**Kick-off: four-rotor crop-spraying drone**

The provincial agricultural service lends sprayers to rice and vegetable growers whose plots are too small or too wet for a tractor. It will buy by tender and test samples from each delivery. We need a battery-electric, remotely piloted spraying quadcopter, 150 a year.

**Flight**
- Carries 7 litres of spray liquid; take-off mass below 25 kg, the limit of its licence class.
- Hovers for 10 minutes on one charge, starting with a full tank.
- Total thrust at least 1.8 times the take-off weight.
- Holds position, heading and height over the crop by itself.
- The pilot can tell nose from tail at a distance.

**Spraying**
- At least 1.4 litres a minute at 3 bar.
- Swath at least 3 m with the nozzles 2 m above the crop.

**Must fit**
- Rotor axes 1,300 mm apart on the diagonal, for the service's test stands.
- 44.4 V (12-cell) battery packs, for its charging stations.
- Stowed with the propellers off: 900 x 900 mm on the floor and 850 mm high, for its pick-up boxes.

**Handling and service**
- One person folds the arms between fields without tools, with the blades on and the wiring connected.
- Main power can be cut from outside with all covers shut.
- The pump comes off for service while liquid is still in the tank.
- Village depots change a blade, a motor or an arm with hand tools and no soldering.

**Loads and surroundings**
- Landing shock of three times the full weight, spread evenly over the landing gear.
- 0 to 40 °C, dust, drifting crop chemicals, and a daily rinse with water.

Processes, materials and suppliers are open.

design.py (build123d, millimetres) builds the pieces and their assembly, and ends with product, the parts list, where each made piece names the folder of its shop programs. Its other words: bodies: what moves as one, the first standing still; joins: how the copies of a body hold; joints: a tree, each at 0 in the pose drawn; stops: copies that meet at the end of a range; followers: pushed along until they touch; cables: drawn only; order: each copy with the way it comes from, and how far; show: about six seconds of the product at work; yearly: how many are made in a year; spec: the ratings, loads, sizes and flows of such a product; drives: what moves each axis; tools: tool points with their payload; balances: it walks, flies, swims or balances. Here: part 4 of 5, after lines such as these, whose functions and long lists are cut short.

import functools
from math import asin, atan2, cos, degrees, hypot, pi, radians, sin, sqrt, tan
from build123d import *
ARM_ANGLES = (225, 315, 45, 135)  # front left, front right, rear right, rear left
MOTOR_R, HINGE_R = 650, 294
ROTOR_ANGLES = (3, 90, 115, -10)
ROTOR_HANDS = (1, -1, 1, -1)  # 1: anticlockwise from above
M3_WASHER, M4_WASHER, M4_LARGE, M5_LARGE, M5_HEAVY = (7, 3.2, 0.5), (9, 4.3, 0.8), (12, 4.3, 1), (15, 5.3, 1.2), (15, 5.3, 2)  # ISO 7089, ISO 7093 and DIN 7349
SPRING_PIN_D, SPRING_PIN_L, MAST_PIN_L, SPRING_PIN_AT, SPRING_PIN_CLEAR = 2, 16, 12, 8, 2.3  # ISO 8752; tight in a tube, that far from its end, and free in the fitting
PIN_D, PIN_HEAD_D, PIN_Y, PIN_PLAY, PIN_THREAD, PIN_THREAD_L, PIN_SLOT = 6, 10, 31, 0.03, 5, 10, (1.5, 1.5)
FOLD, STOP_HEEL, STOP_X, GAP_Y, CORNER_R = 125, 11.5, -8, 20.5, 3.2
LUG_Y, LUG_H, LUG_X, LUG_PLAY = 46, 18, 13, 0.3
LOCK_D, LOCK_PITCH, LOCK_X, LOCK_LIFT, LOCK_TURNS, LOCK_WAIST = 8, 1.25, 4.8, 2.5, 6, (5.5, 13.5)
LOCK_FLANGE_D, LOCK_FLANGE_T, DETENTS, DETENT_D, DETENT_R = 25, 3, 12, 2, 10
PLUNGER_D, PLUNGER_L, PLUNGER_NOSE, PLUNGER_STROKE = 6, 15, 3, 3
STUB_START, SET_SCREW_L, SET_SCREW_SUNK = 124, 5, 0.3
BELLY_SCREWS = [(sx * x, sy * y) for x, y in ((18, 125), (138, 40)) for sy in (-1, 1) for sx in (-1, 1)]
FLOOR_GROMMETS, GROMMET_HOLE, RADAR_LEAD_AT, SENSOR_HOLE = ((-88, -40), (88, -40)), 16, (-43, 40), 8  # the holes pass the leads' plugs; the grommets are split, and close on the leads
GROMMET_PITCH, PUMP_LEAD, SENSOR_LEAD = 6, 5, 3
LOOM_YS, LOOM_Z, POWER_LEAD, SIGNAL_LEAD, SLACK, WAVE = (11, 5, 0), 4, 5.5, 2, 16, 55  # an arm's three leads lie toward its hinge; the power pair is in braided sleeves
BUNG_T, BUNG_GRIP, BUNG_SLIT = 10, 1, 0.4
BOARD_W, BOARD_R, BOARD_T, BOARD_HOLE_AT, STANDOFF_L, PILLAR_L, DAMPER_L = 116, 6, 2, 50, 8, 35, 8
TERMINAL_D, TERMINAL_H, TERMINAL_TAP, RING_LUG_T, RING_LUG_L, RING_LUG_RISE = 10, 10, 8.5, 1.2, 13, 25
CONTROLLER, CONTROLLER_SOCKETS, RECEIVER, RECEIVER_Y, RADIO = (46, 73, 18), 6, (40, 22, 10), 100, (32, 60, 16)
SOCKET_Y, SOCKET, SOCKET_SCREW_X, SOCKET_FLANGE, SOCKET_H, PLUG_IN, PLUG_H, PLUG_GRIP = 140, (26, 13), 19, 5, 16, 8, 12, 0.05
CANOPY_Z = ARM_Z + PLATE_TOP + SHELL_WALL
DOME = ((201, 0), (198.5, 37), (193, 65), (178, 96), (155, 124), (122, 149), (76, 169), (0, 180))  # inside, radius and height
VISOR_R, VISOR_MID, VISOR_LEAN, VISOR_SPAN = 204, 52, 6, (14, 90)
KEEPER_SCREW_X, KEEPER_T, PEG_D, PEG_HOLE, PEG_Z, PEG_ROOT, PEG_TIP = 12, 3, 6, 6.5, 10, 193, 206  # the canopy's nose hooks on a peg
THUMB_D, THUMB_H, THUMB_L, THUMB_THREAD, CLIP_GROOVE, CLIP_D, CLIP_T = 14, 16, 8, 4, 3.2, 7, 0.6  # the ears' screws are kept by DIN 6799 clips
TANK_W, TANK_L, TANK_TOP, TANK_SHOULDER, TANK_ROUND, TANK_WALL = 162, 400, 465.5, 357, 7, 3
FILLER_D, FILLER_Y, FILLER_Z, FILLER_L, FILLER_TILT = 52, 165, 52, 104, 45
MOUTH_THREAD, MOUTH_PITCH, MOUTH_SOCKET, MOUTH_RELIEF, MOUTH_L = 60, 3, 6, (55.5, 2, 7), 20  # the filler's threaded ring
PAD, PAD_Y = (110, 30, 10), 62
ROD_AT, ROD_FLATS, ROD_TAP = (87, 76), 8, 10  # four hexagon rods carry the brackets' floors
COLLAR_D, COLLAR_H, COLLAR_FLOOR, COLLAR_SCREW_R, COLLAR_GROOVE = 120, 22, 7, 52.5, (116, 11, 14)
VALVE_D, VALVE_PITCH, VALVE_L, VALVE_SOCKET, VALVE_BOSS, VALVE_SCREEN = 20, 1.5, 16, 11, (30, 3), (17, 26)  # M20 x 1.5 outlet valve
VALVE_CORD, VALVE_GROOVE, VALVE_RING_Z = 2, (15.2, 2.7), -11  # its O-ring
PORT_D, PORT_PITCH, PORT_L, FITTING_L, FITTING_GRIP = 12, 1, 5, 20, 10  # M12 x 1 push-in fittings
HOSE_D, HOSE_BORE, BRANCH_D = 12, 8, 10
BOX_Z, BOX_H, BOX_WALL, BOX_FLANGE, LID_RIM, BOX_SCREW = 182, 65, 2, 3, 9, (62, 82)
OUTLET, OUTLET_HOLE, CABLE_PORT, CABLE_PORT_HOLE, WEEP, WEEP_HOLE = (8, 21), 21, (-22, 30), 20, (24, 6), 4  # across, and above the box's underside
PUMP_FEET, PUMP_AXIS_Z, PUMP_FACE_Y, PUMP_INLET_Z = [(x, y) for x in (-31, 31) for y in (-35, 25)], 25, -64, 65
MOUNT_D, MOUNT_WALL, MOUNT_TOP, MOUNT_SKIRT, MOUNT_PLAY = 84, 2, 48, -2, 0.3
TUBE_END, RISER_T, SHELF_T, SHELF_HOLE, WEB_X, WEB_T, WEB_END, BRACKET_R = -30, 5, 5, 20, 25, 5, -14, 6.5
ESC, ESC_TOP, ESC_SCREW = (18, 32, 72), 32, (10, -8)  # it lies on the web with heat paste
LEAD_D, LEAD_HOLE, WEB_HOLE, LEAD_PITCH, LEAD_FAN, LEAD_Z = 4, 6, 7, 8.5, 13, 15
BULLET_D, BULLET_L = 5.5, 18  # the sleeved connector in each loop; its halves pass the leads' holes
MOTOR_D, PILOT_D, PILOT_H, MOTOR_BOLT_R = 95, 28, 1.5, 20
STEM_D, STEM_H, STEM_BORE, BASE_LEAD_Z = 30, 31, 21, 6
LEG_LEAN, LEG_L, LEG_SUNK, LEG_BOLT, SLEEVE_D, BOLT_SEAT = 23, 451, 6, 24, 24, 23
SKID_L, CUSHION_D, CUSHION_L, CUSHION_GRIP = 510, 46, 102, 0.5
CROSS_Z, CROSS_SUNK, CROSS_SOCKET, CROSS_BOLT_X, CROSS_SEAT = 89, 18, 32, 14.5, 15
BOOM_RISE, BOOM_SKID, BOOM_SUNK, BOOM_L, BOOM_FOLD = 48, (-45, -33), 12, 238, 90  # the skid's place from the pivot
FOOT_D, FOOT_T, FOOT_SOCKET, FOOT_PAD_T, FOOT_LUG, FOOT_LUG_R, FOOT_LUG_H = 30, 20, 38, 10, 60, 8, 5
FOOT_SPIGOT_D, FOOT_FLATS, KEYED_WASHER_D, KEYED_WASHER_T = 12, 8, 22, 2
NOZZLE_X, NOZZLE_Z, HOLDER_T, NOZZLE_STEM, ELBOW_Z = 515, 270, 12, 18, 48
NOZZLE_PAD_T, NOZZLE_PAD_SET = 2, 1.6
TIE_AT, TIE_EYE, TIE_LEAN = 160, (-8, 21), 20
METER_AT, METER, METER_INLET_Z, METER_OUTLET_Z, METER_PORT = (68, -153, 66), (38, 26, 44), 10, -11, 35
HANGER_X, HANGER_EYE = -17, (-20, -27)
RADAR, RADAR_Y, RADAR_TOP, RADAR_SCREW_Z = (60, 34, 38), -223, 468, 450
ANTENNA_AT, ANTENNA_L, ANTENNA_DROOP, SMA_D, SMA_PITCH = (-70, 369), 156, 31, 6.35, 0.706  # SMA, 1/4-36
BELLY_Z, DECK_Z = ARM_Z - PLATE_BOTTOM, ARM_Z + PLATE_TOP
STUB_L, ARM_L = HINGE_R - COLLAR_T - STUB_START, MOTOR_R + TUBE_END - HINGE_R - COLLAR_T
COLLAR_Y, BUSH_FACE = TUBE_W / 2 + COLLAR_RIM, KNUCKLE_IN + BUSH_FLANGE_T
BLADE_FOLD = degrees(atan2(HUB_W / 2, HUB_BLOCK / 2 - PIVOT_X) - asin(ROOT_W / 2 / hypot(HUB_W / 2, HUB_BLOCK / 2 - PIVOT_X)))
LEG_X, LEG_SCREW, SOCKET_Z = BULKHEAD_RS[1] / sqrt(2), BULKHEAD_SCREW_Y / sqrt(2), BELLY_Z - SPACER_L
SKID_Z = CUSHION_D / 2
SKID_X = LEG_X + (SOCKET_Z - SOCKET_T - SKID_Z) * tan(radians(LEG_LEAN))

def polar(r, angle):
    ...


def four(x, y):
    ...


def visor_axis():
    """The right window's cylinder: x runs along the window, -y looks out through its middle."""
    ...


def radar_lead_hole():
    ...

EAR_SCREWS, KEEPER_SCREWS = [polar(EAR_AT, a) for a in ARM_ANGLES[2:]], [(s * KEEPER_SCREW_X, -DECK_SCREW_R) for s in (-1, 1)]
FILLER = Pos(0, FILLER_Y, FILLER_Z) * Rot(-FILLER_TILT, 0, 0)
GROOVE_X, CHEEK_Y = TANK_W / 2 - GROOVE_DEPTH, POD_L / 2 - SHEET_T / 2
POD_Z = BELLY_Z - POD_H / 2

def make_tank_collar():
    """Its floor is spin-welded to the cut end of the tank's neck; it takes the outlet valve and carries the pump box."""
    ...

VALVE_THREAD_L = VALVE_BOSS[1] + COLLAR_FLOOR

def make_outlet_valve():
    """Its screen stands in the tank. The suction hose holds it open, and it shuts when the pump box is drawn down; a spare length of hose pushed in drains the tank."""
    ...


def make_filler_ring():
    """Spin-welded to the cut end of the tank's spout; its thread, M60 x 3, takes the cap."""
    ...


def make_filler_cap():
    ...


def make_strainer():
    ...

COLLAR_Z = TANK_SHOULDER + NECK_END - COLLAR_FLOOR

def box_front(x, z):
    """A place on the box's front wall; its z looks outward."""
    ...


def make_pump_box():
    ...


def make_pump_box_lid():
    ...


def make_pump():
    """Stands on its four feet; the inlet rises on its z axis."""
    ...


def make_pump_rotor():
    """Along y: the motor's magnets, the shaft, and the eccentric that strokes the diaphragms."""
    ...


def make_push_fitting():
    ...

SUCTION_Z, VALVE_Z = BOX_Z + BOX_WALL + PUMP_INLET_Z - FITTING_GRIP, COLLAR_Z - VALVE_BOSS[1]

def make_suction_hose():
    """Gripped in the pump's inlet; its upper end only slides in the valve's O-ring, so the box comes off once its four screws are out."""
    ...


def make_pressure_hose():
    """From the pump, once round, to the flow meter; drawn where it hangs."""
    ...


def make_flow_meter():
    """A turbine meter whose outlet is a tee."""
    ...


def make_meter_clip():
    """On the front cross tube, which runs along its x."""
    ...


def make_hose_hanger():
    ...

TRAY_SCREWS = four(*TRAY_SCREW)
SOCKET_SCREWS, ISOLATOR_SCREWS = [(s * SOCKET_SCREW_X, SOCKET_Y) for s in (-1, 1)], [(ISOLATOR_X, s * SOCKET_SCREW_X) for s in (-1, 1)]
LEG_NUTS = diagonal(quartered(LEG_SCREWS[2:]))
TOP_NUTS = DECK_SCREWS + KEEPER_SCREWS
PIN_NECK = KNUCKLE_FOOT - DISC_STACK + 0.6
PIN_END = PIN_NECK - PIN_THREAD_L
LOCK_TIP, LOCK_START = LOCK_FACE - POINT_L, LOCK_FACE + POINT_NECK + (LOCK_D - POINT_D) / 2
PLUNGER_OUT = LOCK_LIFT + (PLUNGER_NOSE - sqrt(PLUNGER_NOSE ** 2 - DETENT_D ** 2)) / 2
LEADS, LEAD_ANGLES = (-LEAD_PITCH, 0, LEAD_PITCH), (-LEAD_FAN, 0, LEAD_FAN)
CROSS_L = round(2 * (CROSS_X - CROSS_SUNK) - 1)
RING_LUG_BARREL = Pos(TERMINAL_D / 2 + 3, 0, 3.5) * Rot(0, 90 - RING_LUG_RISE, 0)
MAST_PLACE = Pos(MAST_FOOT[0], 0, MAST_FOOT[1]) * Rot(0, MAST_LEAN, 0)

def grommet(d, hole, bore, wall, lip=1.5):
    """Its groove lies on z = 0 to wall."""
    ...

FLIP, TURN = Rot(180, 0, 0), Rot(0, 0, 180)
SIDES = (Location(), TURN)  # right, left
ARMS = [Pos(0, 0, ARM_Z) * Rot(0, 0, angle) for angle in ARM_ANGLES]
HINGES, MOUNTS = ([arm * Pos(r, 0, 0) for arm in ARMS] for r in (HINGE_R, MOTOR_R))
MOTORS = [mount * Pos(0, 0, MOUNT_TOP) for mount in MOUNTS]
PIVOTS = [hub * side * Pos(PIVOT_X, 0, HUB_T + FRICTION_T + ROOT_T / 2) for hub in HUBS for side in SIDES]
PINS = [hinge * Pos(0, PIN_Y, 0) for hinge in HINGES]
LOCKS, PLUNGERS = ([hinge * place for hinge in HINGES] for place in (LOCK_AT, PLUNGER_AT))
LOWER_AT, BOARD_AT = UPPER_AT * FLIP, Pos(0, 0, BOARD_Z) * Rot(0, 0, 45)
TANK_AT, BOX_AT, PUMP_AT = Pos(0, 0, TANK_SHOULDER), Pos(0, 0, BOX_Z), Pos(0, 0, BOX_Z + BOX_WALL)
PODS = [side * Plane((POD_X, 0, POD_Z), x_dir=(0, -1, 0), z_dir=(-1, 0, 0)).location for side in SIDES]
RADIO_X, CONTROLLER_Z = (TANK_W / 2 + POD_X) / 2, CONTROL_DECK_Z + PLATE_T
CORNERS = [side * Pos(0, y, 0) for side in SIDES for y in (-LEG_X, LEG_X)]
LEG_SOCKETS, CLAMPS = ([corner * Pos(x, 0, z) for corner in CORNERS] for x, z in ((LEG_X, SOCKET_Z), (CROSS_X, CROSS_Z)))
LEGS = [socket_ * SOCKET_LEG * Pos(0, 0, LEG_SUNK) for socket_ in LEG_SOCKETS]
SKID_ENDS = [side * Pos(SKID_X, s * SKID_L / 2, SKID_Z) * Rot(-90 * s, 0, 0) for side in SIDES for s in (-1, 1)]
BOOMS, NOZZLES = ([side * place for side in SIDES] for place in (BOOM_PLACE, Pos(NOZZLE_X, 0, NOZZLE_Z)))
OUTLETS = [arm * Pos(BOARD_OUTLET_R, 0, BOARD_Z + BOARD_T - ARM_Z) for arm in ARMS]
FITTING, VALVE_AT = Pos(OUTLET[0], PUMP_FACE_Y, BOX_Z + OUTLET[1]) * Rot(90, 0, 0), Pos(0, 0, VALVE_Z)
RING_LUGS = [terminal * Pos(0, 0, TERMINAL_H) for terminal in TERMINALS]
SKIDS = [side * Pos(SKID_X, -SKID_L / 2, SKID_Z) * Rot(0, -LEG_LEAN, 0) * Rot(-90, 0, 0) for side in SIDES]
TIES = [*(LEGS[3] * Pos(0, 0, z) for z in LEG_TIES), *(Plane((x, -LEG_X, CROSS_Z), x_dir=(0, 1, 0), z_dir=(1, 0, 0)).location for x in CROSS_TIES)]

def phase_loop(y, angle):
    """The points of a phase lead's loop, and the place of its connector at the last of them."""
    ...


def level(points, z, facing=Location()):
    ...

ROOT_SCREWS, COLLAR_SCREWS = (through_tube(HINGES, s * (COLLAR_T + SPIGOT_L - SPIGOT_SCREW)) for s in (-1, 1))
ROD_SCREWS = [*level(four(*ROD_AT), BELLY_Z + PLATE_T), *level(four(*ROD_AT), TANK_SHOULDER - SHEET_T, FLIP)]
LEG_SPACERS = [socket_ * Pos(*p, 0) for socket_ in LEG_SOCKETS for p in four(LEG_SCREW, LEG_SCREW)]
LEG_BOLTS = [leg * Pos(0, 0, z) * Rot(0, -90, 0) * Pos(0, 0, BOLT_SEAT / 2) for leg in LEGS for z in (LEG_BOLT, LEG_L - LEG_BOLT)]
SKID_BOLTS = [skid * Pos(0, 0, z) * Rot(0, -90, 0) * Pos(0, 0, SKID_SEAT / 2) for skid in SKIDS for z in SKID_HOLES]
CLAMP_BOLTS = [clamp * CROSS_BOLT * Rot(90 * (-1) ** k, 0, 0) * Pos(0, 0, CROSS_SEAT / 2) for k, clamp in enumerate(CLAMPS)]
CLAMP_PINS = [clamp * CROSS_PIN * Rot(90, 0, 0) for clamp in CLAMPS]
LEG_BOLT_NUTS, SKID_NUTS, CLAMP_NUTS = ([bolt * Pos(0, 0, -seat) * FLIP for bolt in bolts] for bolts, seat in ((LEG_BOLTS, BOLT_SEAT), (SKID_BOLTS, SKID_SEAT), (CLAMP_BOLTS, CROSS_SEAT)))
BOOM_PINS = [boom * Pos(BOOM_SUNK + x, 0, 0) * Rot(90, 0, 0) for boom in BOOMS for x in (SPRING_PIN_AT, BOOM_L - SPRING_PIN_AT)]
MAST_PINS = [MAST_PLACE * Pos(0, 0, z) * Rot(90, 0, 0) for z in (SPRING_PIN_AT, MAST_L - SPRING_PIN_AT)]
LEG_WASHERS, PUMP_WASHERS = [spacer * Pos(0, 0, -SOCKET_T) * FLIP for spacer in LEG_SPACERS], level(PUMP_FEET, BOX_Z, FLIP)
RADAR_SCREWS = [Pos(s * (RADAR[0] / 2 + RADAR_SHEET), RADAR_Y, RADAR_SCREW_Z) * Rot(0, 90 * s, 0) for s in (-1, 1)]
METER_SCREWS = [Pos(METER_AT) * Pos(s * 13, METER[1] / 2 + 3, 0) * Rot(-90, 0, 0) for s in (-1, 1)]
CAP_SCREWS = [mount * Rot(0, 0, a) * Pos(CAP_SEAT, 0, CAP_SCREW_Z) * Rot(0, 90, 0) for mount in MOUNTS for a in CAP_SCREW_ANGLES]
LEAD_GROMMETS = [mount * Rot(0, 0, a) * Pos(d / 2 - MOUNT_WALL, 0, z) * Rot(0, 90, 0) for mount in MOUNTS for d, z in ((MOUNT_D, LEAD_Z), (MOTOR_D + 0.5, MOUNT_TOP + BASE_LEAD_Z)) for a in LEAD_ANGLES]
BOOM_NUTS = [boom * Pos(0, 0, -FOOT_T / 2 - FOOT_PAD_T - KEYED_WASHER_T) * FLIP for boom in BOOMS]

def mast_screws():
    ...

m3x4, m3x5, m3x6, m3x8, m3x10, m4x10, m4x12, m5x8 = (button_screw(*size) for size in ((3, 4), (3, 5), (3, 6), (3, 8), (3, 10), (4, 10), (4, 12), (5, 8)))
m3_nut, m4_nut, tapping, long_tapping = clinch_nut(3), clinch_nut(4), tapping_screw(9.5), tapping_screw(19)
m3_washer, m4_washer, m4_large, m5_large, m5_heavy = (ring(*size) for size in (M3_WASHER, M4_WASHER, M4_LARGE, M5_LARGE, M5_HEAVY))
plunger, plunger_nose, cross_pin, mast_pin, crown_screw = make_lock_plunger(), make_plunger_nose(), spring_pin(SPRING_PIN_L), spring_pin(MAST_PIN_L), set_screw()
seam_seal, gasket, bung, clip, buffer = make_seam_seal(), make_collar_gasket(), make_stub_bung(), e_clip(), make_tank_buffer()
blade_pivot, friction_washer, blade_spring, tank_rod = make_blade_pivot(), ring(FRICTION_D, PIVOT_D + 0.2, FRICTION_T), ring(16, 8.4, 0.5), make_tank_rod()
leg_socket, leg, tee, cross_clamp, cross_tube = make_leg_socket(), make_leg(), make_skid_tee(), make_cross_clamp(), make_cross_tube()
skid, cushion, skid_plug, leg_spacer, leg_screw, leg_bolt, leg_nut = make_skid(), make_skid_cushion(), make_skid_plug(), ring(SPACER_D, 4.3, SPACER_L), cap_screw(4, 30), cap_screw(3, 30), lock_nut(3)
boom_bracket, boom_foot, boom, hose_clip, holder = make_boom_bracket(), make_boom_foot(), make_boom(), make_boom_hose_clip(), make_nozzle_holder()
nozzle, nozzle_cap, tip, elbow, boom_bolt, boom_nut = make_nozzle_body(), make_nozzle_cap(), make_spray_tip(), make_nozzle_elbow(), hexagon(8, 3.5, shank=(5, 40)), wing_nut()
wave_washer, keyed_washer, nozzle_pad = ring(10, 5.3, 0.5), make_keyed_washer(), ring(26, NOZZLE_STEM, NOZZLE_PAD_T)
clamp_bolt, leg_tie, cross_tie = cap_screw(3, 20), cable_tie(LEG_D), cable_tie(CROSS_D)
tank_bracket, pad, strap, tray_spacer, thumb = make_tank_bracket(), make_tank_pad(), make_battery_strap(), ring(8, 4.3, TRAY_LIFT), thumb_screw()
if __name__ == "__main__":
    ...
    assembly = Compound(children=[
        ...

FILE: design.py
        TANK_AT * FILLER * Pos(0, 0, FILLER_L) * make_filler_ring(),  # Filler ring-1
        TANK_AT * FILLER * Pos(0, 0, FILLER_L + MOUTH_L) * make_strainer(),  # Filler strainer-1
        TANK_AT * FILLER * Pos(0, 0, FILLER_L + MOUTH_L + 1.5) * make_filler_cap(),  # Filler cap-1
        *[Pos(0, y, BELLY_Z - PAD[2]) * pad for y in (-PAD_Y, PAD_Y)],  # Tank pad
        *[place * tank_bracket for place in PODS],  # Tank bracket
        *[side * Pos(GROOVE_X, y, POD_Z) * buffer for side in SIDES for y in (-CHEEK_Y, CHEEK_Y)],  # Tank buffer
        *[place * tank_rod for place in level(four(*ROD_AT), TANK_SHOULDER)],  # Tank rod
        *[place * m4x10 for place in ROD_SCREWS],  # Rod screw
        Pos(0, 0, COLLAR_Z) * make_tank_collar(),  # Tank collar-1
        Pos(0, 0, BOX_Z + BOX_H) * make_pump_box_lid(),  # Pump box lid-1
        *[place * tapping for place in level([polar(COLLAR_SCREW_R, a) for a in ARM_ANGLES], COLLAR_Z - BOX_WALL, FLIP)],  # Lid screw
        BOX_AT * make_pump_box(),  # Pump box-1
        *[place * tapping for place in level(four(*BOX_SCREW), BOX_Z + BOX_H - BOX_FLANGE, FLIP)],  # Box screw
        BOX_AT * box_front(*CABLE_PORT) * FLIP * grommet(CABLE_PORT_HOLE + 10, CABLE_PORT_HOLE, PUMP_LEAD, BOX_WALL, 2.5),  # Box grommet-1
        PUMP_AT * make_pump(),  # Pump-1
        PUMP_AT * Pos(0, 0, PUMP_AXIS_Z) * make_pump_rotor(),  # Pump rotor-1
        *[place * m4_washer for place in PUMP_WASHERS],  # Pump washer
        *[place * Pos(0, 0, M4_WASHER[2]) * m4x12 for place in PUMP_WASHERS],  # Pump screw
        FITTING * make_push_fitting(),  # Push fitting-1
        BOX_AT * box_front(*OUTLET) * FLIP * grommet(OUTLET_HOLE + 4, OUTLET_HOLE, 15.5, BOX_WALL),  # Outlet grommet-1
        VALVE_AT * make_outlet_valve(),  # Outlet valve-1
        VALVE_AT * Pos(0, 0, VALVE_RING_Z) * Torus((HOSE_D + VALVE_CORD) / 2, VALVE_CORD / 2),  # Valve ring-1
        Pos(0, 0, SUCTION_Z) * make_suction_hose(),  # Suction hose-1
        Location() * make_pressure_hose(),  # Pressure hose-1
        Pos(METER_AT) * make_flow_meter(),  # Flow meter-1
        Pos(METER_AT[0], -LEG_X, CROSS_Z) * make_meter_clip(),  # Meter clip-1
        *[place * m3x8 for place in METER_SCREWS],  # Meter screw
        Pos(HANGER_X, -LEG_X, CROSS_Z) * make_hose_hanger(),  # Hose hanger-1
        *[place * leg_tie for place in TIES[:2]],  # Leg tie
        *[place * cross_tie for place in TIES[2:]],  # Cross tube tie

        *[place * leg_spacer for place in LEG_SPACERS],  # Leg spacer
        *[place * leg_socket for place in LEG_SOCKETS],  # Leg socket
        *[place * m4_washer for place in LEG_WASHERS],  # Leg washer
        *[place * Pos(0, 0, M4_WASHER[2]) * leg_screw for place in LEG_WASHERS],  # Leg screw
        *[place * leg for place in LEGS],  # Leg
        *[place * leg_bolt for place in LEG_BOLTS],  # Leg bolt
        *[place * leg_nut for place in LEG_BOLT_NUTS],  # Leg nut
        *[place * leg_bolt for place in SKID_BOLTS],  # Skid bolt
        *[place * leg_nut for place in SKID_NUTS],  # Skid nut
        *[place * Pos(SKID_X, 0, SKID_Z) * Rot(0, -LEG_LEAN, 0) * tee for place in CORNERS],  # Skid tee
        *[place * cross_clamp for place in CLAMPS],  # Cross clamp
        *[place * cross_pin for place in CLAMP_PINS],  # Clamp pin
        *[place * clamp_bolt for place in CLAMP_BOLTS],  # Clamp bolt
        *[place * leg_nut for place in CLAMP_NUTS],  # Clamp nut
        *[Pos(-CROSS_L / 2, y, CROSS_Z) * Rot(0, 90, 0) * cross_tube for y in (-LEG_X, LEG_X)],  # Cross tube
        *[place * skid for place in SKIDS],  # Skid
        *[place * FLIP * cushion for place in SKID_ENDS],  # Skid cushion
        *[place * skid_plug for place in SKID_ENDS],  # Skid plug

        *[place * boom_bracket for place in BOOMS],  # Boom bracket
        *[place * boom_foot for place in BOOMS],  # Boom foot
        *[place * Pos(0, 0, FOOT_T / 2 - 3.5) * boom_bolt for place in BOOMS],  # Boom bolt
        *[place * Pos(0, 0, -KEYED_WASHER_T) * keyed_washer for place in BOOM_NUTS],  # Keyed washer
        *[place * m5_large for place in BOOM_NUTS],  # Boom washer
        *[place * Pos(0, 0, M5_LARGE[2]) * wave_washer for place in BOOM_NUTS],  # Boom spring washer
        *[place * Pos(0, 0, M5_LARGE[2] + 0.5) * boom_nut for place in BOOM_NUTS],  # Boom nut
        *[place * Pos(BOOM_SUNK, 0, 0) * Rot(0, 90, 0) * boom for place in BOOMS],  # Boom
        *[place * cross_pin for place in BOOM_PINS],  # Boom pin
        *[place * Pos(TIE_AT, 0, 0) * hose_clip for place in BOOMS],  # Boom hose clip
        *[place * holder for place in NOZZLES],  # Nozzle holder
        *[place * Pos(0, 0, -(NOZZLE_PAD_T + NOZZLE_PAD_SET) / 2) * nozzle_pad for place in NOZZLES],  # Nozzle pad
        *[place * nozzle for place in NOZZLES],  # Nozzle body
        *[place * tip for place in NOZZLES],  # Spray tip
        *[place * nozzle_cap for place in NOZZLES],  # Nozzle cap
        *[place * Pos(0, 0, HOLDER_T) * elbow for place in NOZZLES],  # Nozzle elbow
    ])


# ======== The product
RED, BLACK, BRIGHT, WHITE = "#d4141c paint", "black anodised", "aluminium", "#eef0e2 plastic"
ABOVE, BELOW, NUMBERS = (0, 0, 1), (0, 0, -1), (1, 2, 3, 4)


def xyz(vector):
    return [round(v, 4) + 0 for v in vector]


def way(place, local=(0, 0, 1)):
    return xyz((place * Pos(local)).position - place.position)


def of(name, unit=1, each=1, after=0):
    """The copies of a piece that belong to one arm, leg or side."""
    return [f"{name}-{after + (unit - 1) * each + k + 1}" for k in range(each)]


def every(name, count):
    return of(name, 1, count)


def made(material, finish, folder=None, **more):
    return {"folder": folder, "material": material, "finish": finish, **more}


def bought(name, material=None, finish=None, grams=None, **more):
    return {"bought": name, **{k: v for k, v in (("material", material), ("finish", finish), ("grams", grams)) if v}, **more}


def thread(d, pitch, start, end, male=False):
    return {"male": male, "d": d, "pitch": pitch, "from": xyz(start), "to": xyz(end)}


PUMP_NAME = "brushless motor 44.4 V 60 W with controller and diaphragm pump head, 5 L/min, 3.5 bar"
STATOR_NAME = "wound stator 81 x 18, 36 slots, 100 rpm/V, 44.4 V 55 A"
PIECES = {
    "Lower plate": made("aluminium 6061-T6", BLACK), "Top plate": made("aluminium 6061-T6", BLACK), "Bulkhead": made("aluminium 6061-T6", BRIGHT),
    "Stub tube": made("aluminium 6063-T6", RED), "Arm tube": made("aluminium 6063-T6", RED),
    "Root collar": made("aluminium 7075-T6", BRIGHT), "Arm collar": made("aluminium 7075-T6", BRIGHT),
    "Hinge pin": made("stainless steel 420", "stainless steel", threads=[thread(PIN_THREAD, 0.8, (0, 0, PIN_END), (0, 0, PIN_NECK - 2), True)]),
    "Lock screw": made("stainless steel 303", "stainless steel", threads=[thread(LOCK_D, LOCK_PITCH, (0, 0, -LOCK_WAIST[1]), (0, 0, LOCK_START), True)]),
    "Lock knob": made("acetal (POM)", "black plastic"),
    "Upper shell": made("ABS", RED), "Lower shell": made("ABS", RED), "Canopy": made("ABS", RED),
    "Right window": made("PC", "#1c2026 plastic"), "Left window": made("PC", "#1c2026 plastic"),
    "Motor bracket": made("aluminium 6061-T6", BLACK), "Motor mount": made("aluminium 6061-T6", BLACK),
    "Yellow cap": made("PC", "#f2d810 plastic", "cap"), "Green cap": made("PC", "#12a046 plastic", "cap"),
    "Motor base": made("aluminium 6061-T6", BRIGHT), "Motor bell": made("aluminium 6061-T6", BRIGHT), "Motor shaft": made("stainless steel 303", "stainless steel"),
    "Propeller hub": made("aluminium 7075-T6", BLACK), "Hub plate": made("aluminium 7075-T6", BLACK), "Blade pivot": made("stainless steel 303", "stainless steel"),
    "Tank": made("HDPE", WHITE), "Filler ring": made("HDPE", WHITE, threads=[thread(MOUTH_THREAD, MOUTH_PITCH, (0, 0, MOUTH_RELIEF[2]), (0, 0, MOUTH_L), True)]),
    "Tank bracket": made("aluminium 5052-H32", "#e6e4c8 paint"), "Tank rod": made("aluminium 6061-T6", BLACK),
    "Tank collar": made("HDPE", WHITE), "Keyed washer": made("aluminium 6061-T6", BLACK),
    **{name: made("foam", "black foam") for name in ("Tank pad", "Radar pad", "Stub bung")}, "Collar gasket": made("foam", "#c8c8c8 foam"),  # closed-cell EPDM
    "Pump box": made("PP", WHITE), "Pump box lid": made("PP", WHITE), "Leg socket": made("PA6-GF30", "black plastic"), "Skid tee": made("PA6-GF30", "black plastic"),
    **{name: made("PA12", "black plastic") for name in ("Cross clamp", "Boom bracket", "Boom foot", "Nozzle holder", "Boom hose clip", "Hose hanger", "Meter clip", "Mast anchor", "Mast foot", "Mast head")},
    "Canopy keeper": made("PA12", "#d4141c plastic"),
    **{name: made("aluminium 7075-T6", BLACK) for name in ("Leg", "Skid")},  # drawn pole tube, which springs back from a rough landing
    **{name: made("aluminium 6063-T6", BLACK) for name in ("Cross tube", "Boom", "Mast")},
    "Skid cushion": made("foam", "#55565a foam"),
    "Power board": made("FR4", "green"), "Control deck": made("aluminium 6061-T6", BLACK), "Battery tray": made("aluminium 5052-H32", BRIGHT), "Radar bracket": made("aluminium 5052-H32", BRIGHT),

    "Stator": bought(STATOR_NAME, "electrical steel M270-35A", "steel", 240), "Windings": bought(STATOR_NAME, "copper", "copper", 100),
    "Magnet ring": bought("rotor ring 91 x 21 with 42 NdFeB magnets", "steel", "blackened steel", 130),
    "Bearing outer ring": bought("BEARING 6901"), "Bearing inner ring": bought("BEARING 6901"),  # sealed on both sides, 2RS, clearance C3
    "Bearing spring": bought("wave washer 12.2 x 15.8 x 0.25, 40 N at 1 mm high", "stainless spring steel 301", "stainless steel", flexible=True),
    "Hinge spring": bought("disc spring DIN 2093 A 12.5, 12.5 x 6.2 x 0.7", "stainless spring steel 301", "stainless steel", flexible=True),
    **{name: bought("heavy washer DIN 7349 M5", "stainless steel 304", "stainless steel") for name in ("Shaft washer", "Hinge washer")},
    **{name: bought(f"spring pin ISO 8752 2 x {length}", "stainless spring steel 301", "stainless steel")
       for name, length in (("Lock pin", SPRING_PIN_L), ("Boom pin", SPRING_PIN_L), ("Clamp pin", SPRING_PIN_L), ("Mast pin", MAST_PIN_L))},
    **{name: bought("press-in spring plunger 6 x 15, 3 mm stroke, 10 to 22 N", "stainless steel 303", "stainless steel") for name in ("Lock plunger", "Plunger nose")},
    **{name: bought(f"large washer ISO 7093 M{d}", "stainless steel 304", "stainless steel") for name, d in (("Boom washer", 5), ("Blade washer", 4))},
    "Friction washer": bought("thrust washer 8.2 x 22 x 1", "acetal (POM)", "white plastic"), "Valve ring": bought("ORING 12x2", "rubber FKM", "black rubber"),
    "Speed controller": bought("potted brushless speed controller 12S 44.4 V 80 A", "aluminium", BLACK, 95,
                               threads=[thread(3, 0.5, (WEB_X, s * ESC_SCREW[0], ESC_SCREW[1]), (WEB_X - 6, s * ESC_SCREW[0], ESC_SCREW[1])) for s in (-1, 1)]),
    "Anticlockwise blade": bought("folding propeller blade 30 x 9 inch, anticlockwise, one of a balanced pair", "carbon composite", "#26282c plastic", 62),
    "Clockwise blade": bought("folding propeller blade 30 x 9 inch, clockwise, one of a balanced pair", "carbon composite", "#26282c plastic", 62),
    "Hinge bush": bought("flanged plain bush 6 x 8 x 10, fibre-filled", "PA6-GF30", "grey plastic"),
    "Pump": bought(PUMP_NAME, "PA6-GF30", "black plastic", 320,
                   threads=[*(thread(4, 0.7, (*p, 0), (*p, 10)) for p in PUMP_FEET),
                            thread(PORT_D, PORT_PITCH, (OUTLET[0], PUMP_FACE_Y, OUTLET[1] - BOX_WALL), (OUTLET[0], PUMP_FACE_Y + PORT_L + 2, OUTLET[1] - BOX_WALL))]),
    "Pump rotor": bought(PUMP_NAME, "steel", "steel", 68),
    "Push fitting": bought("push-in fitting M12 x 1 for 12 mm hose, with seal", "acetal (POM)", "white plastic", 7, threads=[thread(PORT_D, PORT_PITCH, (0, 0, 0), (0, 0, -PORT_L), True)]),
    "Outlet valve": bought("self-closing tank outlet M20 x 1.5 for 12 mm hose, without collet, with seal and 50 mesh screen", "acetal (POM)", "white plastic", 14,
                           threads=[thread(VALVE_D, VALVE_PITCH, (0, 0, 0), (0, 0, VALVE_THREAD_L), True)]),
    "Tank buffer": bought("half-round rubber edge profile 20 x 9 for 1.5 mm sheet, 80 long", "rubber EPDM", "#dcdccc rubber"),
    "Seam seal": bought("self-adhesive closed-cell EPDM foam strip 3 x 10", "foam", "black foam"), "Deck upstand": bought("self-adhesive closed-cell EPDM foam strip 6 x 6", "foam", "black foam"),
    "Suction hose": bought("polyurethane hose 12 x 8", "TPU", "white plastic", tube=HOSE_D),
    "Pressure hose": bought("polyurethane hose 12 x 8", "TPU", "white plastic", tube=HOSE_D),
    "Flow meter": bought("turbine flow meter 0.3 to 6 L/min, 5 V, with push-in tee", "acetal (POM)", "white plastic", 38,
                         threads=[thread(3, 0.5, (s * 13, METER[1] / 2, 0), (s * 13, METER[1] / 2 - 6, 0)) for s in (-1, 1)]),
    "Nozzle body": bought("nozzle body with anti-drip valve and 50 mesh strainer", "PA6", "black plastic", 22,
                          threads=[thread(PORT_D, PORT_PITCH, (0, 0, HOLDER_T), (0, 0, HOLDER_T - PORT_L - 2)), thread(16, 1.5, (0, 0, -38), (0, 0, -26), True)]),
    "Nozzle pad": bought("flat rubber washer 18 x 26 x 2", "rubber EPDM", "black rubber"),
    "Nozzle cap": bought("nozzle cap M16 x 1.5", "PA6", "black plastic", 8, threads=[thread(16, 1.5, (0, 0, -27), (0, 0, -40))]),
    "Spray tip": bought("hollow-cone spray tip 60-02, 0.8 L/min at 3 bar", "acetal (POM)", "grey plastic", 1),
    "Nozzle elbow": bought("push-in elbow M12 x 1 for 10 mm hose, with seal", "acetal (POM)", "black plastic", 12, threads=[thread(PORT_D, PORT_PITCH, (0, 0, 0), (0, 0, -PORT_L), True)]),
    "Filler cap": bought("vented tank cap M60 x 3, with gasket", "PP", "black plastic", 18, threads=[thread(MOUTH_THREAD, MOUTH_PITCH, (0, 0, -13), (0, 0, 0))]),
    "Filler strainer": bought("filler strainer basket 44 x 50", "PP", "white plastic", 7),
    "Skid plug": bought("ribbed tube plug for 20 x 1 tube", "rubber", "black rubber"),
    **{name: bought("cable tie 3.6 x 100", "PA6", "black plastic", flexible=True) for name in ("Leg tie", "Cross tube tie")},
    "Battery": bought("lithium polymer pack 12S 44.4 V 16 Ah 15C, with 250 A fuse, protection board and thermistor", "PVC", "#2a2c30 plastic", 4300),
    "Battery strap": bought("hook-and-loop strap 25 x 700", "webbing", "black fabric", 14, flexible=True),
    **{name: bought("anti-spark panel socket 150 A, 300 A peak", "PA6", "yellow plastic", 24, threads=[thread(3, 0.5, (x, 0, 0), (x, 0, -SOCKET_FLANGE)) for x, _ in SOCKET_SCREWS])
       for name in ("Battery socket", "Isolator socket")},
    "Battery plug": bought("anti-spark plug 150 A, 300 A peak", "PA6", "yellow plastic", 18),
    "Isolator key": bought("sealed, latching anti-spark bridging plug 150 A, 300 A peak, with pull ring", "PA6", "red plastic", 24),
    "Board terminal": bought("solder-in power terminal M5, 250 A peak", "brass C360", "brass", threads=[thread(5, 0.8, (0, 0, TERMINAL_H), (0, 0, TERMINAL_H - TERMINAL_TAP))]),
    "Ring lug": bought("crimp ring lug M5 for 8 AWG", "copper", "copper", 3), "Phase connector": bought("4 mm bullet plug and socket 60 A, in a sealing sleeve", "brass C360", "black rubber", 2.5),
    "Arm socket": bought("XT60 board socket 60 A", "PA6", "yellow plastic", 3), "Arm plug": bought("XT60 plug 60 A", "PA6", "yellow plastic", 4),
    "Flight controller": bought("crop-spraying flight controller 5 V 3 W with gyroscopes, barometer, failsafe, height limit and fence", "aluminium", "dark grey paint", 75),
    "Receiver": bought("2.4 GHz control receiver 5 V", "ABS", "black plastic", 12), "Telemetry radio": bought("900 MHz telemetry radio 12 V 3 W", "aluminium", "dark grey paint", 40),
    "Antenna": bought("900 MHz swivel whip antenna, SMA bulkhead mount", "ABS", "white plastic", 16, threads=[thread(SMA_D, SMA_PITCH, (0, 0, 0), (0, 0, -7), True)]),
    "Antenna nut": bought("SMA bulkhead nut 1/4-36", "stainless steel 303", "stainless steel", threads=[thread(SMA_D, SMA_PITCH, (0, 0, 0), (0, 0, 1.8))]),
    "Height radar": bought("24 GHz terrain radar 12 V 2 W", "ABS", "#4c5060 plastic", 85,
                           threads=[thread(3, 0.5, (s * RADAR[0] / 2, 0, RADAR_SCREW_Z - RADAR_TOP), (s * (RADAR[0] / 2 - 6), 0, RADAR_SCREW_Z - RADAR_TOP)) for s in (-1, 1)]),
    "Status light": bought("LED status light 5 V 1 W", "PC", "#20d070 plastic", 12), "Satellite receiver": bought("satellite receiver with compass 5 V", "ABS", "black plastic", 45),
    "Deck pillar": bought("hexagon pillar M3 x 35, male and female", "aluminium", BRIGHT, threads=[thread(3, 0.5, (0, 0, 0), (0, 0, -6), True), thread(3, 0.5, (0, 0, PILLAR_L), (0, 0, PILLAR_L - 8))]),
    "Deck damper": bought("rubber-metal damper 8 x 8, M3 male and female", "silicone", "black rubber", 1.5, threads=[thread(3, 0.5, (0, 0, 0), (0, 0, -6), True), thread(3, 0.5, (0, 0, DAMPER_L), (0, 0, DAMPER_L - 3))]),
    "Leg spacer": bought("spacer 10 x 4.3 x 16", "aluminium", BRIGHT), "Tray spacer": bought("spacer 8 x 4.3 x 8", "aluminium", BRIGHT),
    **{name: bought(f"split grommet for {size}", "rubber EPDM", "black rubber") for name, size in (
        ("Grommet", "a 16 mm hole"), ("Left floor grommet", "a 16 mm hole and leads of 5 and 3 mm"), ("Right floor grommet", "a 16 mm hole and two leads of 3 mm"),
        ("Radar grommet", "an 8 mm hole"), ("Box grommet", "a 20 mm hole"), ("Lead grommet", "a 6 mm hole"))},
    "Outlet grommet": bought("grommet for a 21 mm hole", "rubber EPDM", "black rubber"),
    "Canopy screw": bought("captive thumb screw M4 x 8, knurled plastic knob 14 x 16", "stainless steel 303", "black plastic", 5,
                           threads=[thread(4, 0.7, (0, 0, THUMB_THREAD - THUMB_L), (0, 0, -THUMB_L), True)]),
    **{name: bought(size, finish="stainless steel") for size, names in {
        "ISO7380 M3x4 A2, thread lock": ("Deck screw",), "ISO7380 M3x5 A2, thread lock": ("Tube screw",), "ISO4026 M3x5 A2, thread lock": ("Bulkhead screw",),
        "ISO7380 M3x10 A2, thread lock": ("Controller screw",), "ISO7380 M5x8 A2, thread lock": ("Terminal screw",), "ISO2338 3x12": ("Hub dowel",), "ISO4762 M3x20 A2": ("Clamp bolt",),
        "ISO7380 M3x6 A2, nylon patch": ("Shell screw", "Socket screw", "Cap screw"), "ISO7380 M3x8 A2, nylon patch": ("Radar bracket screw", "Radar screw", "Keeper screw", "Meter screw"),
        "ISO7380 M4x10 A2, thread lock": ("Frame screw", "Rod screw"), "ISO7380 M4x12 A2, nylon patch": ("Pump screw",), "ISO7380 M4x16 A2, thread lock": ("Tray screw",),
        "ISO7380 M4x20 A2, thread lock": ("Blade screw",), "ISO7380 M5x10 A2, thread lock": ("Shaft screw",), "ISO4762 M4x28 A2, thread lock": ("Hub screw",), "ISO4762 M3x30 A2": ("Leg bolt", "Skid bolt"),
        "ISO4762 M4x12 A2, thread lock": ("Motor screw",), "ISO4762 M4x30 A2, thread lock": ("Leg screw",), "ISO4017 M5x40 A2": ("Boom bolt",),
        "TAPPING 2.9x9.5 A2": ("Lid screw", "Box screw", "Anchor screw"), "TAPPING 2.9x19 A2": ("Mast screw",),
        "ISO10511 M3 stainless": ("Leg nut", "Skid nut", "Clamp nut"), "ISO10511 M5 stainless": ("Hinge nut",), "DIN315 M5 stainless": ("Boom nut",),
        "ISO7089 M3": ("Shell washer",), "ISO7089 M4": ("Leg washer", "Pump washer"), "DIN137 M5": ("Boom spring washer",), "DIN137 M8 form A, 0.5 thick": ("Blade spring washer",), "DIN6799 3.2": ("Canopy screw clip",)}.items() for name in names},
    "Clinch nut M3": bought("CLINCH M3"), "Clinch nut M4": bought("CLINCH M4"), "Board standoff": bought("STANDOFF M3x8"),
}
for name, piece in PIECES.items():
    if "folder" in piece:
        piece["folder"] = piece["folder"] or name.lower().replace(" ", "_")
PIECES["Root collar"]["threads"] = [thread(LOCK_D, LOCK_PITCH, (LOCK_X, -LUG_Y, 0), (LOCK_X, -COLLAR_Y - LUG_PLAY, 0))]


def hand_of(n):
    """The kind of cap and of blade on an arm, and their number among their kind."""
    return of("Yellow cap" if n < 3 else "Green cap", (n - 1) % 2 + 1)[0], of("Anticlockwise blade" if ROTOR_HANDS[n - 1] > 0 else "Clockwise blade", (n + 1) // 2, 2)


def copies(unit, *names):
    """One of each piece, or so many as a pair (name, count) says."""
    return [c for name in names for c in (of(name, unit) if isinstance(name, str) else of(name[0], unit, *name[1:]))]


BODIES = {"frame": [], "pump shaft": ["Pump rotor-1"]}
JOINTS = [{"name": "pump", "type": "hinge", "on": "frame", "moves": "pump shaft", "at": xyz((PUMP_AT * Pos(0, 0, PUMP_AXIS_Z)).position), "axis": [0, 1, 0]}]
DRIVES = [{"joint": "pump", "by": ["Pump-1", "Pump rotor-1"], "rated": 0.12, "peak": 0.25, "speed": 3800 * 6}]
STOPS, FOLLOWERS = [], []
TIGHT, UNLOCKED = -2 * 360 / DETENTS, 360 * LOCK_TURNS  # two more clicks take up the hinge pin's play; that of the thread, and wear, let it go further


def parked(n, turn=0):
    """The turn that lays a propeller along its arm."""
    return (ARM_ANGLES[n - 1] + turn - ROTOR_ANGLES[n - 1] + 90) % 180 - 90


def outer_blade(n):
    """The blade that points outward once its propeller is parked."""
    return 2 * n - (cos(radians(ROTOR_ANGLES[n - 1] + parked(n) - ARM_ANGLES[n - 1])) > 0)


for n, hinge, pin_at, lock, motor in zip(NUMBERS, HINGES, PINS, LOCKS, MOTORS):
    cap_name, blades = hand_of(n)
    BODIES[f"lock {n}"] = copies(n, "Lock screw", "Lock knob")
    BODIES[f"detent {n}"] = copies(n, "Plunger nose")
    BODIES[f"arm {n}"] = [cap_name, *copies(n, "Arm collar", ("Hinge bush", 2), "Arm tube", ("Tube screw", 2, 8), ("Tube screw", 2, 16), "Motor bracket", "Motor mount", "Speed controller",
                                           ("Controller screw", 2), ("Cap screw", 3), ("Lead grommet", 6), ("Phase connector", 3), "Motor base", ("Motor screw", 4), "Stator", "Windings", ("Bearing outer ring", 2))]
    BODIES[f"rotor {n}"] = copies(n, "Motor bell", "Magnet ring", "Motor shaft", ("Bearing inner ring", 2), "Bearing spring", "Shaft washer", "Shaft screw", "Hub dowel", "Propeller hub", "Hub plate",
                                  ("Hub screw", 4), ("Blade pivot", 2), ("Friction washer", 4), ("Blade spring washer", 2), ("Blade washer", 2), ("Blade screw", 2))
    JOINTS += [{"name": f"lock {n}", "type": "screw", "on": "frame", "moves": f"lock {n}", "at": xyz(lock.position), "axis": way(lock), "pitch": LOCK_PITCH, "range": [TIGHT, UNLOCKED],
                "holds_by": [f"Plunger nose-{n}", f"Lock screw-{n}"]},
               {"name": f"detent {n}", "type": "slide", "on": "frame", "moves": f"detent {n}", "at": xyz(PLUNGERS[n - 1].position), "axis": way(lock),
                "range": [round(end - PLUNGER_OUT, 2) for end in (0, PLUNGER_STROKE)]},
               {"name": f"arm fold {n}", "type": "hinge", "on": "frame", "moves": f"arm {n}", "at": xyz(pin_at.position), "axis": ABOVE, "range": [0, FOLD],
                "after": {f"lock {n}": UNLOCKED, f"rotor {n}": parked(n), f"blade fold {outer_blade(n)}": -90, f"rotor {n % 4 + 1}": parked(n % 4 + 1)}, "holds_by": [f"Lock screw-{n}", f"Arm collar-{n}"]},
               {"name": f"rotor {n}", "type": "hinge", "on": f"arm {n}", "moves": f"rotor {n}", "at": xyz(motor.position), "axis": ABOVE}]
    DRIVES += [{"joint": f"rotor {n}", "by": [f"Stator-{n}", f"Magnet ring-{n}"], "rated": 2.4, "peak": 5, "speed": 3900 * 6}]
    STOPS += [{"joint": f"arm fold {n}", "at": end, "between": [f"Arm collar-{n}", f"Root collar-{n}"]} for end in (0, FOLD)]
    STOPS += [{"joint": f"lock {n}", "at": end, "between": [f"Lock screw-{n}", f"{other}-{n}"]} for end, other in ((TIGHT, "Arm collar"), (UNLOCKED, "Lock pin"))]
    FOLLOWERS += [{"joint": f"detent {n}", "between": [f"Plunger nose-{n}", f"Lock screw-{n}"], "toward": 1}]
    for k, blade_name in zip((2 * n - 1, 2 * n), blades):
        BODIES[f"blade {k}"] = [blade_name]
        JOINTS += [{"name": f"blade fold {k}", "type": "hinge", "on": f"rotor {n}", "moves": f"blade {k}", "at": xyz(PIVOTS[k - 1].position), "axis": ABOVE,
                    "range": [-round(BLADE_FOLD, 1), round(BLADE_FOLD, 1)], "holds_by": [f"Friction washer-{2 * k}", blade_name]}]
        STOPS += [{"joint": f"blade fold {k}", "at": s * round(BLADE_FOLD, 1), "between": [blade_name, f"Propeller hub-{n}"]} for s in (-1, 1)]
for n, boom_at in zip(NUMBERS, BOOMS):
    BODIES[f"boom {n}"] = copies(n, "Boom foot", "Boom bolt", "Keyed washer", "Boom washer", "Boom spring washer", "Boom nut", "Boom", ("Boom pin", 2), "Boom hose clip",
                                 "Nozzle holder", "Nozzle pad", "Nozzle body", "Spray tip", "Nozzle cap", "Nozzle elbow")
    JOINTS += [{"name": f"boom fold {n}", "type": "hinge", "on": "frame", "moves": f"boom {n}", "at": xyz(boom_at.position), "axis": way(boom_at), "range": [0, BOOM_FOLD], "holds_by": [f"Boom foot-{n}", f"Boom bracket-{n}"]}]
    STOPS += [{"joint": f"boom fold {n}", "at": end, "between": [f"Boom foot-{n}", f"Boom bracket-{n}"]} for end in (0, BOOM_FOLD)]


def joined(how, piece, others):
    return [[other, piece, how] for other in others]


M3_NUTS, M4_NUTS = every("Clinch nut M3", len(BELLY_SCREWS + TOP_NUTS)), every("Clinch nut M4", len(LEG_NUTS + TRAY_SCREWS + EAR_SCREWS))

# "weld" is a spin weld, and "tie" a cable tie or a hook-and-loop strap
# "glue" is tape under the electronic units and the foam pieces, and structural adhesive elsewhere
JOINS = [*joined("press", "Lower plate-1", M3_NUTS[:8] + M4_NUTS[:8] + every("Board standoff", 4)), *joined("press", "Top plate-1", M3_NUTS[8:] + M4_NUTS[8:]),
         *joined("glue", "Lower plate-1", ["Receiver-1", *every("Tank pad", 2)]), *joined("glue", "Canopy-1", ["Right window-1", "Left window-1"]),
         *joined("glue", "Tank bracket-1", ["Telemetry radio-1", "Status light-1"]), ["Flight controller-1", "Control deck-1", "glue"],
         *joined("glue", "Mast-1", ["Mast foot-1", "Mast head-1"]), ["Satellite receiver-1", "Mast head-1", "glue"], *joined("glue", "Cross tube-1", ["Meter clip-1", "Hose hanger-1"]),
         *joined("weld", "Tank-1", ["Tank collar-1", "Filler ring-1"]), *joined("solder", "Power board-1", every("Arm socket", 4) + every("Board terminal", 2)),
         ["Battery plug-1", "Battery socket-1", "press"], ["Isolator key-1", "Isolator socket-1", "press"], *joined("press", "Mast-1", every("Mast pin", 2)),
         *joined("glue", "Lower shell-1", every("Seam seal", 4)), ["Deck upstand-1", "Upper shell-1", "glue"], ["Radar pad-1", "Radar bracket-1", "glue"],
         *joined("tie", "Battery-1", every("Battery strap", 2)), *joined("tie", "Battery tray-1", every("Battery strap", 2)),
         *joined("tie", "Leg-4", every("Leg tie", 2)), *joined("tie", "Cross tube-1", every("Cross tube tie", 2)),
         ["Suction hose-1", "Pump-1", "press"], *joined("press", "Pressure hose-1", ["Push fitting-1", "Flow meter-1"])]
for n in NUMBERS:
    side = (n + 1) // 2
    JOINS += [*joined("glue", f"Stub tube-{n}", copies(n, ("Bulkhead", 2), "Root collar")), *joined("glue", f"Arm tube-{n}", copies(n, "Arm collar", "Motor bracket")),
              *joined("press", f"Arm collar-{n}", of("Hinge bush", n, 2)), *joined("press", f"Motor base-{n}", of("Bearing outer ring", n, 2)), [f"Stator-{n}", f"Motor base-{n}", "glue"],
              [f"Motor shaft-{n}", f"Motor bell-{n}", "press"], [f"Magnet ring-{n}", f"Motor bell-{n}", "glue"],
              [f"Hub dowel-{n}", f"Motor bell-{n}", "press"], *joined("press", f"Root collar-{n}", copies(n, "Lock pin", "Lock plunger")),
              [f"Lock screw-{n}", f"Lock knob-{n}", "press"], [f"Arm plug-{n}", f"Arm socket-{n}", "press"],
              [f"Stub bung-{n}", f"Stub tube-{n}", "press"], [f"Collar gasket-{n}", f"Root collar-{n}", "glue"],
              [f"Cross clamp-{n}", f"Leg-{n}", "clamp"], [f"Clamp pin-{n}", f"Cross tube-{1 if n in (1, 4) else 2}", "press"],
              *joined("press", f"Skid-{side}", copies(n, "Skid cushion", "Skid plug"))]
for n in (1, 2):
    JOINS += [*joined("glue", f"Boom-{n}", copies(n, "Boom foot", "Boom hose clip", "Nozzle holder")), *joined("press", f"Boom-{n}", of("Boom pin", n, 2)),
              *joined("glue", f"Tank bracket-{n}", of("Tank buffer", n, 2)), [f"Canopy screw clip-{n}", f"Canopy screw-{n}", "snap"]]


# ---- Order of assembly
def put(names, source=ABOVE, travel=60):
    return {"put": [names] if isinstance(names, str) else names, "from": xyz(source), "travel": travel}


def driven(names, places, travel=40):
    """Each goes in along its own axis; those that share a direction go in one step."""
    steps = {}
    for name, place in zip(names, places):
        steps.setdefault(tuple(way(place)), []).append(name)
    return [put(group, source, travel) for source, group in steps.items()]


def built(name, steps, source=ABOVE, travel=150):
    return [{"group": name, "steps": steps}, put("@" + name, source, travel)]


def root_steps(n):
    out = way(ARMS[n - 1], (1, 0, 0))
    return built(f"arm root {n}", [put(f"Stub tube-{n}"), put(f"Root collar-{n}", out), put(copies(n, "Lock plunger", "Plunger nose"), way(LOCKS[n - 1]), 25),
                                   put(f"Collar gasket-{n}", -Vector(out), STUB_L + 10), *driven(of("Tube screw", n, 2), ROOT_SCREWS[2 * n - 2:]),
                                   put(of("Bulkhead", n, 2), -Vector(out), 100), put(of("Bulkhead screw", n, 2), ABOVE, 20)])


def motor_steps(n):
    low, high = ([f"Bearing {part} ring-{k}" for part in ("outer", "inner")] for k in (2 * n - 1, 2 * n))
    rotor = [put(f"Motor bell-{n}"), put(f"Motor shaft-{n}"), put(f"Hub dowel-{n}"), put(f"Magnet ring-{n}", BELOW)]
    return built(f"motor {n}", [put(f"Motor base-{n}"), *driven(of("Lead grommet", 2 * n, 3), LEAD_GROMMETS[6 * n - 3:]), put(low, BELOW), put(high), put(copies(n, "Stator", "Windings")), put(f"Bearing spring-{n}"),
                                *built(f"motor rotor {n}", rotor), put(f"Shaft washer-{n}", BELOW), put(f"Shaft screw-{n}", BELOW)])


def arm_steps(n):
    hinge, (cap_name, blades), washers = HINGES[n - 1], hand_of(n), of("Friction washer", n, 4)
    out, upper, lower = way(hinge, (1, 0, 0)), *of("Hinge bush", n, 2)
    arm = [put(f"Arm collar-{n}"), put(upper), put(lower, BELOW), put(f"Arm tube-{n}", out), put(f"Motor bracket-{n}", out),
           *driven(copies(n, ("Tube screw", 2, 8), ("Tube screw", 2, 16)), 2 * COLLAR_SCREWS[2 * n - 2:2 * n]),
           put(f"Motor mount-{n}"), *driven(of("Lead grommet", 2 * n - 1, 3), LEAD_GROMMETS[6 * n - 6:]), *motor_steps(n), put(of("Motor screw", n, 4), BELOW, 90), put(f"Speed controller-{n}", BELOW, 90), put(of("Controller screw", n, 2), out),
           put(of("Phase connector", n, 3), out), put(cap_name, BELOW, 90), *driven(of("Cap screw", n, 3), CAP_SCREWS[3 * n - 3:])]
    propeller = [put(f"Propeller hub-{n}"), put(of("Blade pivot", n, 2)), put(washers[::2]), put(blades), put(washers[1::2]), put(of("Blade spring washer", n, 2)),
                 put(f"Hub plate-{n}"), put(of("Blade washer", n, 2)), put(of("Blade screw", n, 2))]
    lock = [put(f"Lock screw-{n}"), put(f"Lock knob-{n}", way(LOCKS[n - 1]))]
    return [*built(f"outer arm {n}", arm, out), put(f"Hinge pin-{n}", ABOVE, 90), *(put(name, BELOW, 25) for name in copies(n, ("Hinge spring", 4), "Hinge washer", "Hinge nut")),
            *built(f"fold lock {n}", lock, way(LOCKS[n - 1]), 35), put(f"Lock pin-{n}", ABOVE, 30), *built(f"propeller {n}", propeller), put(of("Hub screw", n, 4))]


def side_steps(n):
    """A skid with its two legs."""
    steps = [put(f"Skid-{n}"), put(f"Boom bracket-{n}", (0, 1, 0), SKID_L)]
    for k in (2 * n - 1, 2 * n):
        end, up = way(SKID_ENDS[k - 1]), way(LEGS[k - 1], BELOW)
        steps += [put(f"Skid tee-{k}", end, 200), put(f"Skid cushion-{k}", end, 120), put(f"Skid plug-{k}", end), put(f"Leg-{k}", up), put(f"Cross clamp-{k}", up, LEG_L), put(f"Leg socket-{k}", up),
                  *driven(of("Leg bolt", k, 2), LEG_BOLTS[2 * k - 2:]), *driven(of("Leg nut", k, 2), LEG_BOLT_NUTS[2 * k - 2:])]
    return [*steps, *driven(of("Skid bolt", n, 3), SKID_BOLTS[3 * n - 3:]), *driven(of("Skid nut", n, 3), SKID_NUTS[3 * n - 3:], 10)]


def boom_steps(n):
    along, axis = way(BOOMS[n - 1], (1, 0, 0)), Vector(way(BOOMS[n - 1]))
    boom = [put(f"Boom foot-{n}"), put(f"Boom-{n}", along), put(f"Boom hose clip-{n}", along, BOOM_L), put(f"Nozzle holder-{n}", along), *driven(of("Boom pin", n, 2), BOOM_PINS[2 * n - 2:]),
            put(f"Nozzle pad-{n}", BELOW), put(f"Nozzle body-{n}", BELOW), put(f"Nozzle elbow-{n}"), put(f"Spray tip-{n}", BELOW), put(f"Nozzle cap-{n}", BELOW)]
    return [*built(f"spray boom {n}", boom, axis, 40), put(f"Boom bolt-{n}", axis), *(put(name, -axis, 15) for name in copies(n, "Keyed washer", "Boom washer", "Boom spring washer", "Boom nut"))]


FRAME_SCREWS, FILLER_WAY = every("Frame screw", 24), way(FILLER)
ORDER = [
    put("Lower plate-1"), put(M3_NUTS[:8] + M4_NUTS[:8] + ["Left floor grommet-1", "Right floor grommet-1"]), put(every("Board standoff", 4), BELOW), put(every("Tank rod", 4), BELOW),
    put(every("Rod screw", 4)), put("Receiver-1"), put("Isolator socket-1"), put(of("Socket screw", 2, 2), BELOW),
    *built("soldered board", [put("Power board-1"), put(every("Arm socket", 4) + every("Board terminal", 2))]), put(every("Deck pillar", 4)), put(every("Deck damper", 4)),
    *(step for n in NUMBERS for step in root_steps(n)), put(FRAME_SCREWS[16:20], BELOW),
    *built("top deck", [put("Top plate-1"), put(M3_NUTS[8:] + M4_NUTS[8:], BELOW), put("Battery socket-1", BELOW), put(every("Socket screw", 2)),
                        put("Mast anchor-1", BELOW), put(every("Anchor screw", 2))]), put(FRAME_SCREWS[:16]), put(every("Ring lug", 2), ABOVE, 90), put(every("Terminal screw", 2), ABOVE, 90),
    *built("belly", [put("Lower shell-1"), put(every("Seam seal", 4)), put("Radar grommet-1", way(LOWER_AT * radar_lead_hole()))], BELOW, 200), put(every("Shell washer", 6), BELOW), put(every("Shell screw", 6), BELOW),
    *built("radar", [put("Radar bracket-1"), put("Height radar-1", BELOW), *driven(every("Radar screw", 2), RADAR_SCREWS)], BELOW), put(every("Radar bracket screw", 2), BELOW),
    put([*every("Tank pad", 2), "Radar pad-1"], BELOW), *built("spray tank", [put("Tank-1"), put("Tank collar-1", BELOW), put("Filler ring-1", FILLER_WAY), put("Filler strainer-1", FILLER_WAY), put("Filler cap-1", FILLER_WAY)], (0, 0.4, -1), 200),
    *built("right pod", [put("Tank bracket-1"), put(of("Tank buffer", 1, 2), (-1, 0, 0)),
                         put("Telemetry radio-1", (-1, 0, 0)), put("Antenna-1", (1, 0, 0)), put("Antenna nut-1", (-1, 0, 0), 20), put("Status light-1", (0, -1, 0))], BELOW),
    *built("left pod", [put("Tank bracket-2"), put(of("Tank buffer", 2, 2), (1, 0, 0))], BELOW), put(FRAME_SCREWS[20:], BELOW, 150), put(of("Rod screw", 2, 4), BELOW), put("Grommet-1", BELOW),
    *built("tank outlet", [put("Outlet valve-1"), put("Valve ring-1", BELOW, 20)], BELOW, 60), put("Pump box lid-1", BELOW), put(every("Lid screw", 4), BELOW),
    *built("pump unit", [put("Pump box-1"), put(["Box grommet-1", "Outlet grommet-1"], way(box_front(*CABLE_PORT))), put(["Pump-1", "Pump rotor-1"], ABOVE, 90), put("Suction hose-1"),
                         put(every("Pump washer", 4), BELOW), put(every("Pump screw", 4), BELOW), put("Push fitting-1", (0, -1, 0))], BELOW),
    put(every("Box screw", 4), BELOW), put(every("Leg spacer", 16), BELOW),
    *built("landing gear", [*side_steps(1), put(every("Cross tube", 2), (-1, 0, 0)), put("Meter clip-1", (-1, 0, 0), CROSS_L), put("Hose hanger-1", (-1, 0, 0), CROSS_L),
                            *built("left side", side_steps(2), (-1, 0, 0)), *driven(every("Clamp pin", 4), CLAMP_PINS),
                            *driven(every("Clamp bolt", 4), CLAMP_BOLTS), *driven(every("Clamp nut", 4), CLAMP_NUTS)], BELOW, 500),
    put(every("Leg washer", 16), BELOW), put(every("Leg screw", 16), BELOW), put("Flow meter-1", (0, -1, 0)), *driven(every("Meter screw", 2), METER_SCREWS),
    {"put": ["Pressure hose-1"], "in_place": "threaded"},  # bent into its loop and pushed in at both ends
    {"put": every("Leg tie", 2) + every("Cross tube tie", 2), "in_place": "tied"},
    *boom_steps(1), *boom_steps(2),
    put("Upper shell-1", ABOVE, 150), put(of("Shell washer", 1, 5, 6)), put(of("Shell screw", 1, 5, 6)), put("Deck upstand-1"), put("Canopy keeper-1"), put(every("Keeper screw", 2)),
    *built("satellite mast", [put("Mast foot-1"), put("Mast-1", way(MAST_PLACE)), put("Mast head-1", way(MAST_PLACE)), *driven(every("Mast pin", 2), MAST_PINS), put("Satellite receiver-1")], (1, 0, 0.5)),
    *driven(every("Mast screw", 2), mast_screws(), 25), *(step for n in NUMBERS for step in arm_steps(n)),
    *(put(f"Stub bung-{n}", way(ARMS[n - 1], (-1, 0, 0)), 30) for n in NUMBERS), put(every("Arm plug", 4)), put("Control deck-1"), put(every("Deck screw", 4)), put("Flight controller-1"),
    put(every("Tray spacer", 4)), put("Battery tray-1"), put(every("Tray screw", 4)), put("Battery-1"), {"put": every("Battery strap", 2), "in_place": "wound"}, put("Battery plug-1"),
    {"group": "glazed canopy", "steps": [put("Canopy-1"), put("Right window-1", way(visor_axis(), (0, -1, 0))), put("Left window-1", way(Rot(0, 0, -2 * VISOR_MID) * visor_axis(), (0, -1, 0))),
                                         put(every("Canopy screw", 2)), put(every("Canopy screw clip", 2), (1, 0, 0), 15)]},
    {"put": ["@glazed canopy"], "turn": {"at": [0, -DOME[0][0], CANOPY_Z + PEG_Z], "axis": [1, 0, 0], "angle": 4}, "path": [[0, -7, 0], [0, 0, 200]]},
    put("Isolator key-1", BELOW, 30)]


# ---- Cables
def cable(d, finish, *runs):
    """Runs of (body, place, points); the cable passes smoothly through the points."""
    stations = [(body, (place * Pos(p)).position) for body, place, points in runs for p in points]
    points = [p for _, p in stations]
    legs = [(b - a).normalized() for a, b in zip(points, points[1:])]
    lengths = [(b - a).length for a, b in zip(points, points[1:])]
    ways = [legs[0], *((a * q + b * p).normalized() for a, b, p, q in zip(legs, legs[1:], lengths, lengths[1:])), legs[-1]]
    return {"d": d, "finish": finish, "through": [[body, xyz(p), xyz(w)] for (body, p), w in zip(stations, ways)]}


def fixed(*points):
    return "frame", Location(), points


def down_the_arm(n, y, end_y):
    """Through the stub's bung and on to the speed controller, in waves whose slack pays out when the arm folds."""
    waves = [(HINGE_R + (k + 0.5) * WAVE, y, LOOM_Z - SLACK * (-1) ** k) for k in range(-3, 4)]
    return [("frame", ARMS[n - 1], [*((STUB_START + x, y, LOOM_Z + SLACK) for x in (-14, -2, BUNG_T + 2)), *waves[:3]]),
            (f"arm {n}", ARMS[n - 1], [*waves[3:], (MOTOR_R - 110, y, LOOM_Z), *((MOTOR_R + x, end_y, LOOM_Z) for x in (-40, -5, WEB_X - ESC[0]))])]


def controller_socket(k, end):
    """The two points by which a lead leaves the flight controller; k counts from the left, end is -1 at the front."""
    x, z = (k - (CONTROLLER_SOCKETS + 1) / 2) * CONTROLLER[0] / (CONTROLLER_SOCKETS + 0.5), CONTROLLER_Z + CONTROLLER[2] / 2
    return [(x, end * (CONTROLLER[1] / 2 + out), z) for out in (-1, 5)]


def on_board(at, *heights):
    return "frame", BOARD_AT, [(*at, BOARD_T + h) for h in heights]


def through_floor(side, bore):
    """Down through a grommet of the lower plate; side is -1 on the left, bore is -1 for the front one."""
    x, y = FLOOR_GROMMETS[side > 0]
    return [(x, y + bore * GROMMET_PITCH / 2, BELLY_Z + h) for h in (12, 4, -2, -10)]


def behind(socket_at, pole):
    """The way from one pole of a panel socket."""
    return "frame", socket_at, [(7 * pole, 0, -PLUG_H - out) for out in (0, 4)]


def into_lug(k):
    return "frame", RING_LUGS[k] * RING_LUG_BARREL, [(0, 0, RING_LUG_L + out) for out in (6, 0)]


PLUG_TOP, BASE_LEAD = SOCKET_H + PLUG_H, MOUNT_TOP + BASE_LEAD_Z
CABLES = []
for n in NUMBERS:
    for y, loom_y, colour in zip((4, -4), LOOM_YS, ("red plastic", "black rubber")):
        CABLES += [cable(POWER_LEAD, colour, ("frame", OUTLETS[n - 1], [(0, y, PLUG_TOP), (0, y, PLUG_TOP + 2), (16, y, PLUG_TOP + 17)]), *down_the_arm(n, loom_y, y))]
    k, end = ((1, -1), (6, -1), (6, 1), (1, 1))[n - 1]
    CABLES += [cable(SIGNAL_LEAD, "white plastic", fixed(*controller_socket(k, end)), *down_the_arm(n, LOOM_YS[2], -9))]
    for y, a in zip(LEADS, LEAD_ANGLES):
        loop, bullet_at = phase_loop(y, a)
        leaves = [(*polar(MOUNT_D / 2 + out, a), LEAD_Z) for out in (-4, 4)]
        enters = [(*polar(MOTOR_D / 2 + out, a), BASE_LEAD + rise) for out, rise in ((4, 0), (-4, 0), (-15, 4))]
        before, after = ([(bullet_at * Pos(0, 0, z)).position for z in ends] for ends in ((-2, 0), (BULLET_L, BULLET_L + 2)))
        CABLES += [cable(LEAD_D, "#f06a1e plastic", (f"arm {n}", MOUNTS[n - 1], [(WEB_X, y, LEAD_Z), *leaves, *loop, *before])),
                   cable(LEAD_D, "black rubber", (f"arm {n}", MOUNTS[n - 1], [*after, *enters]))]
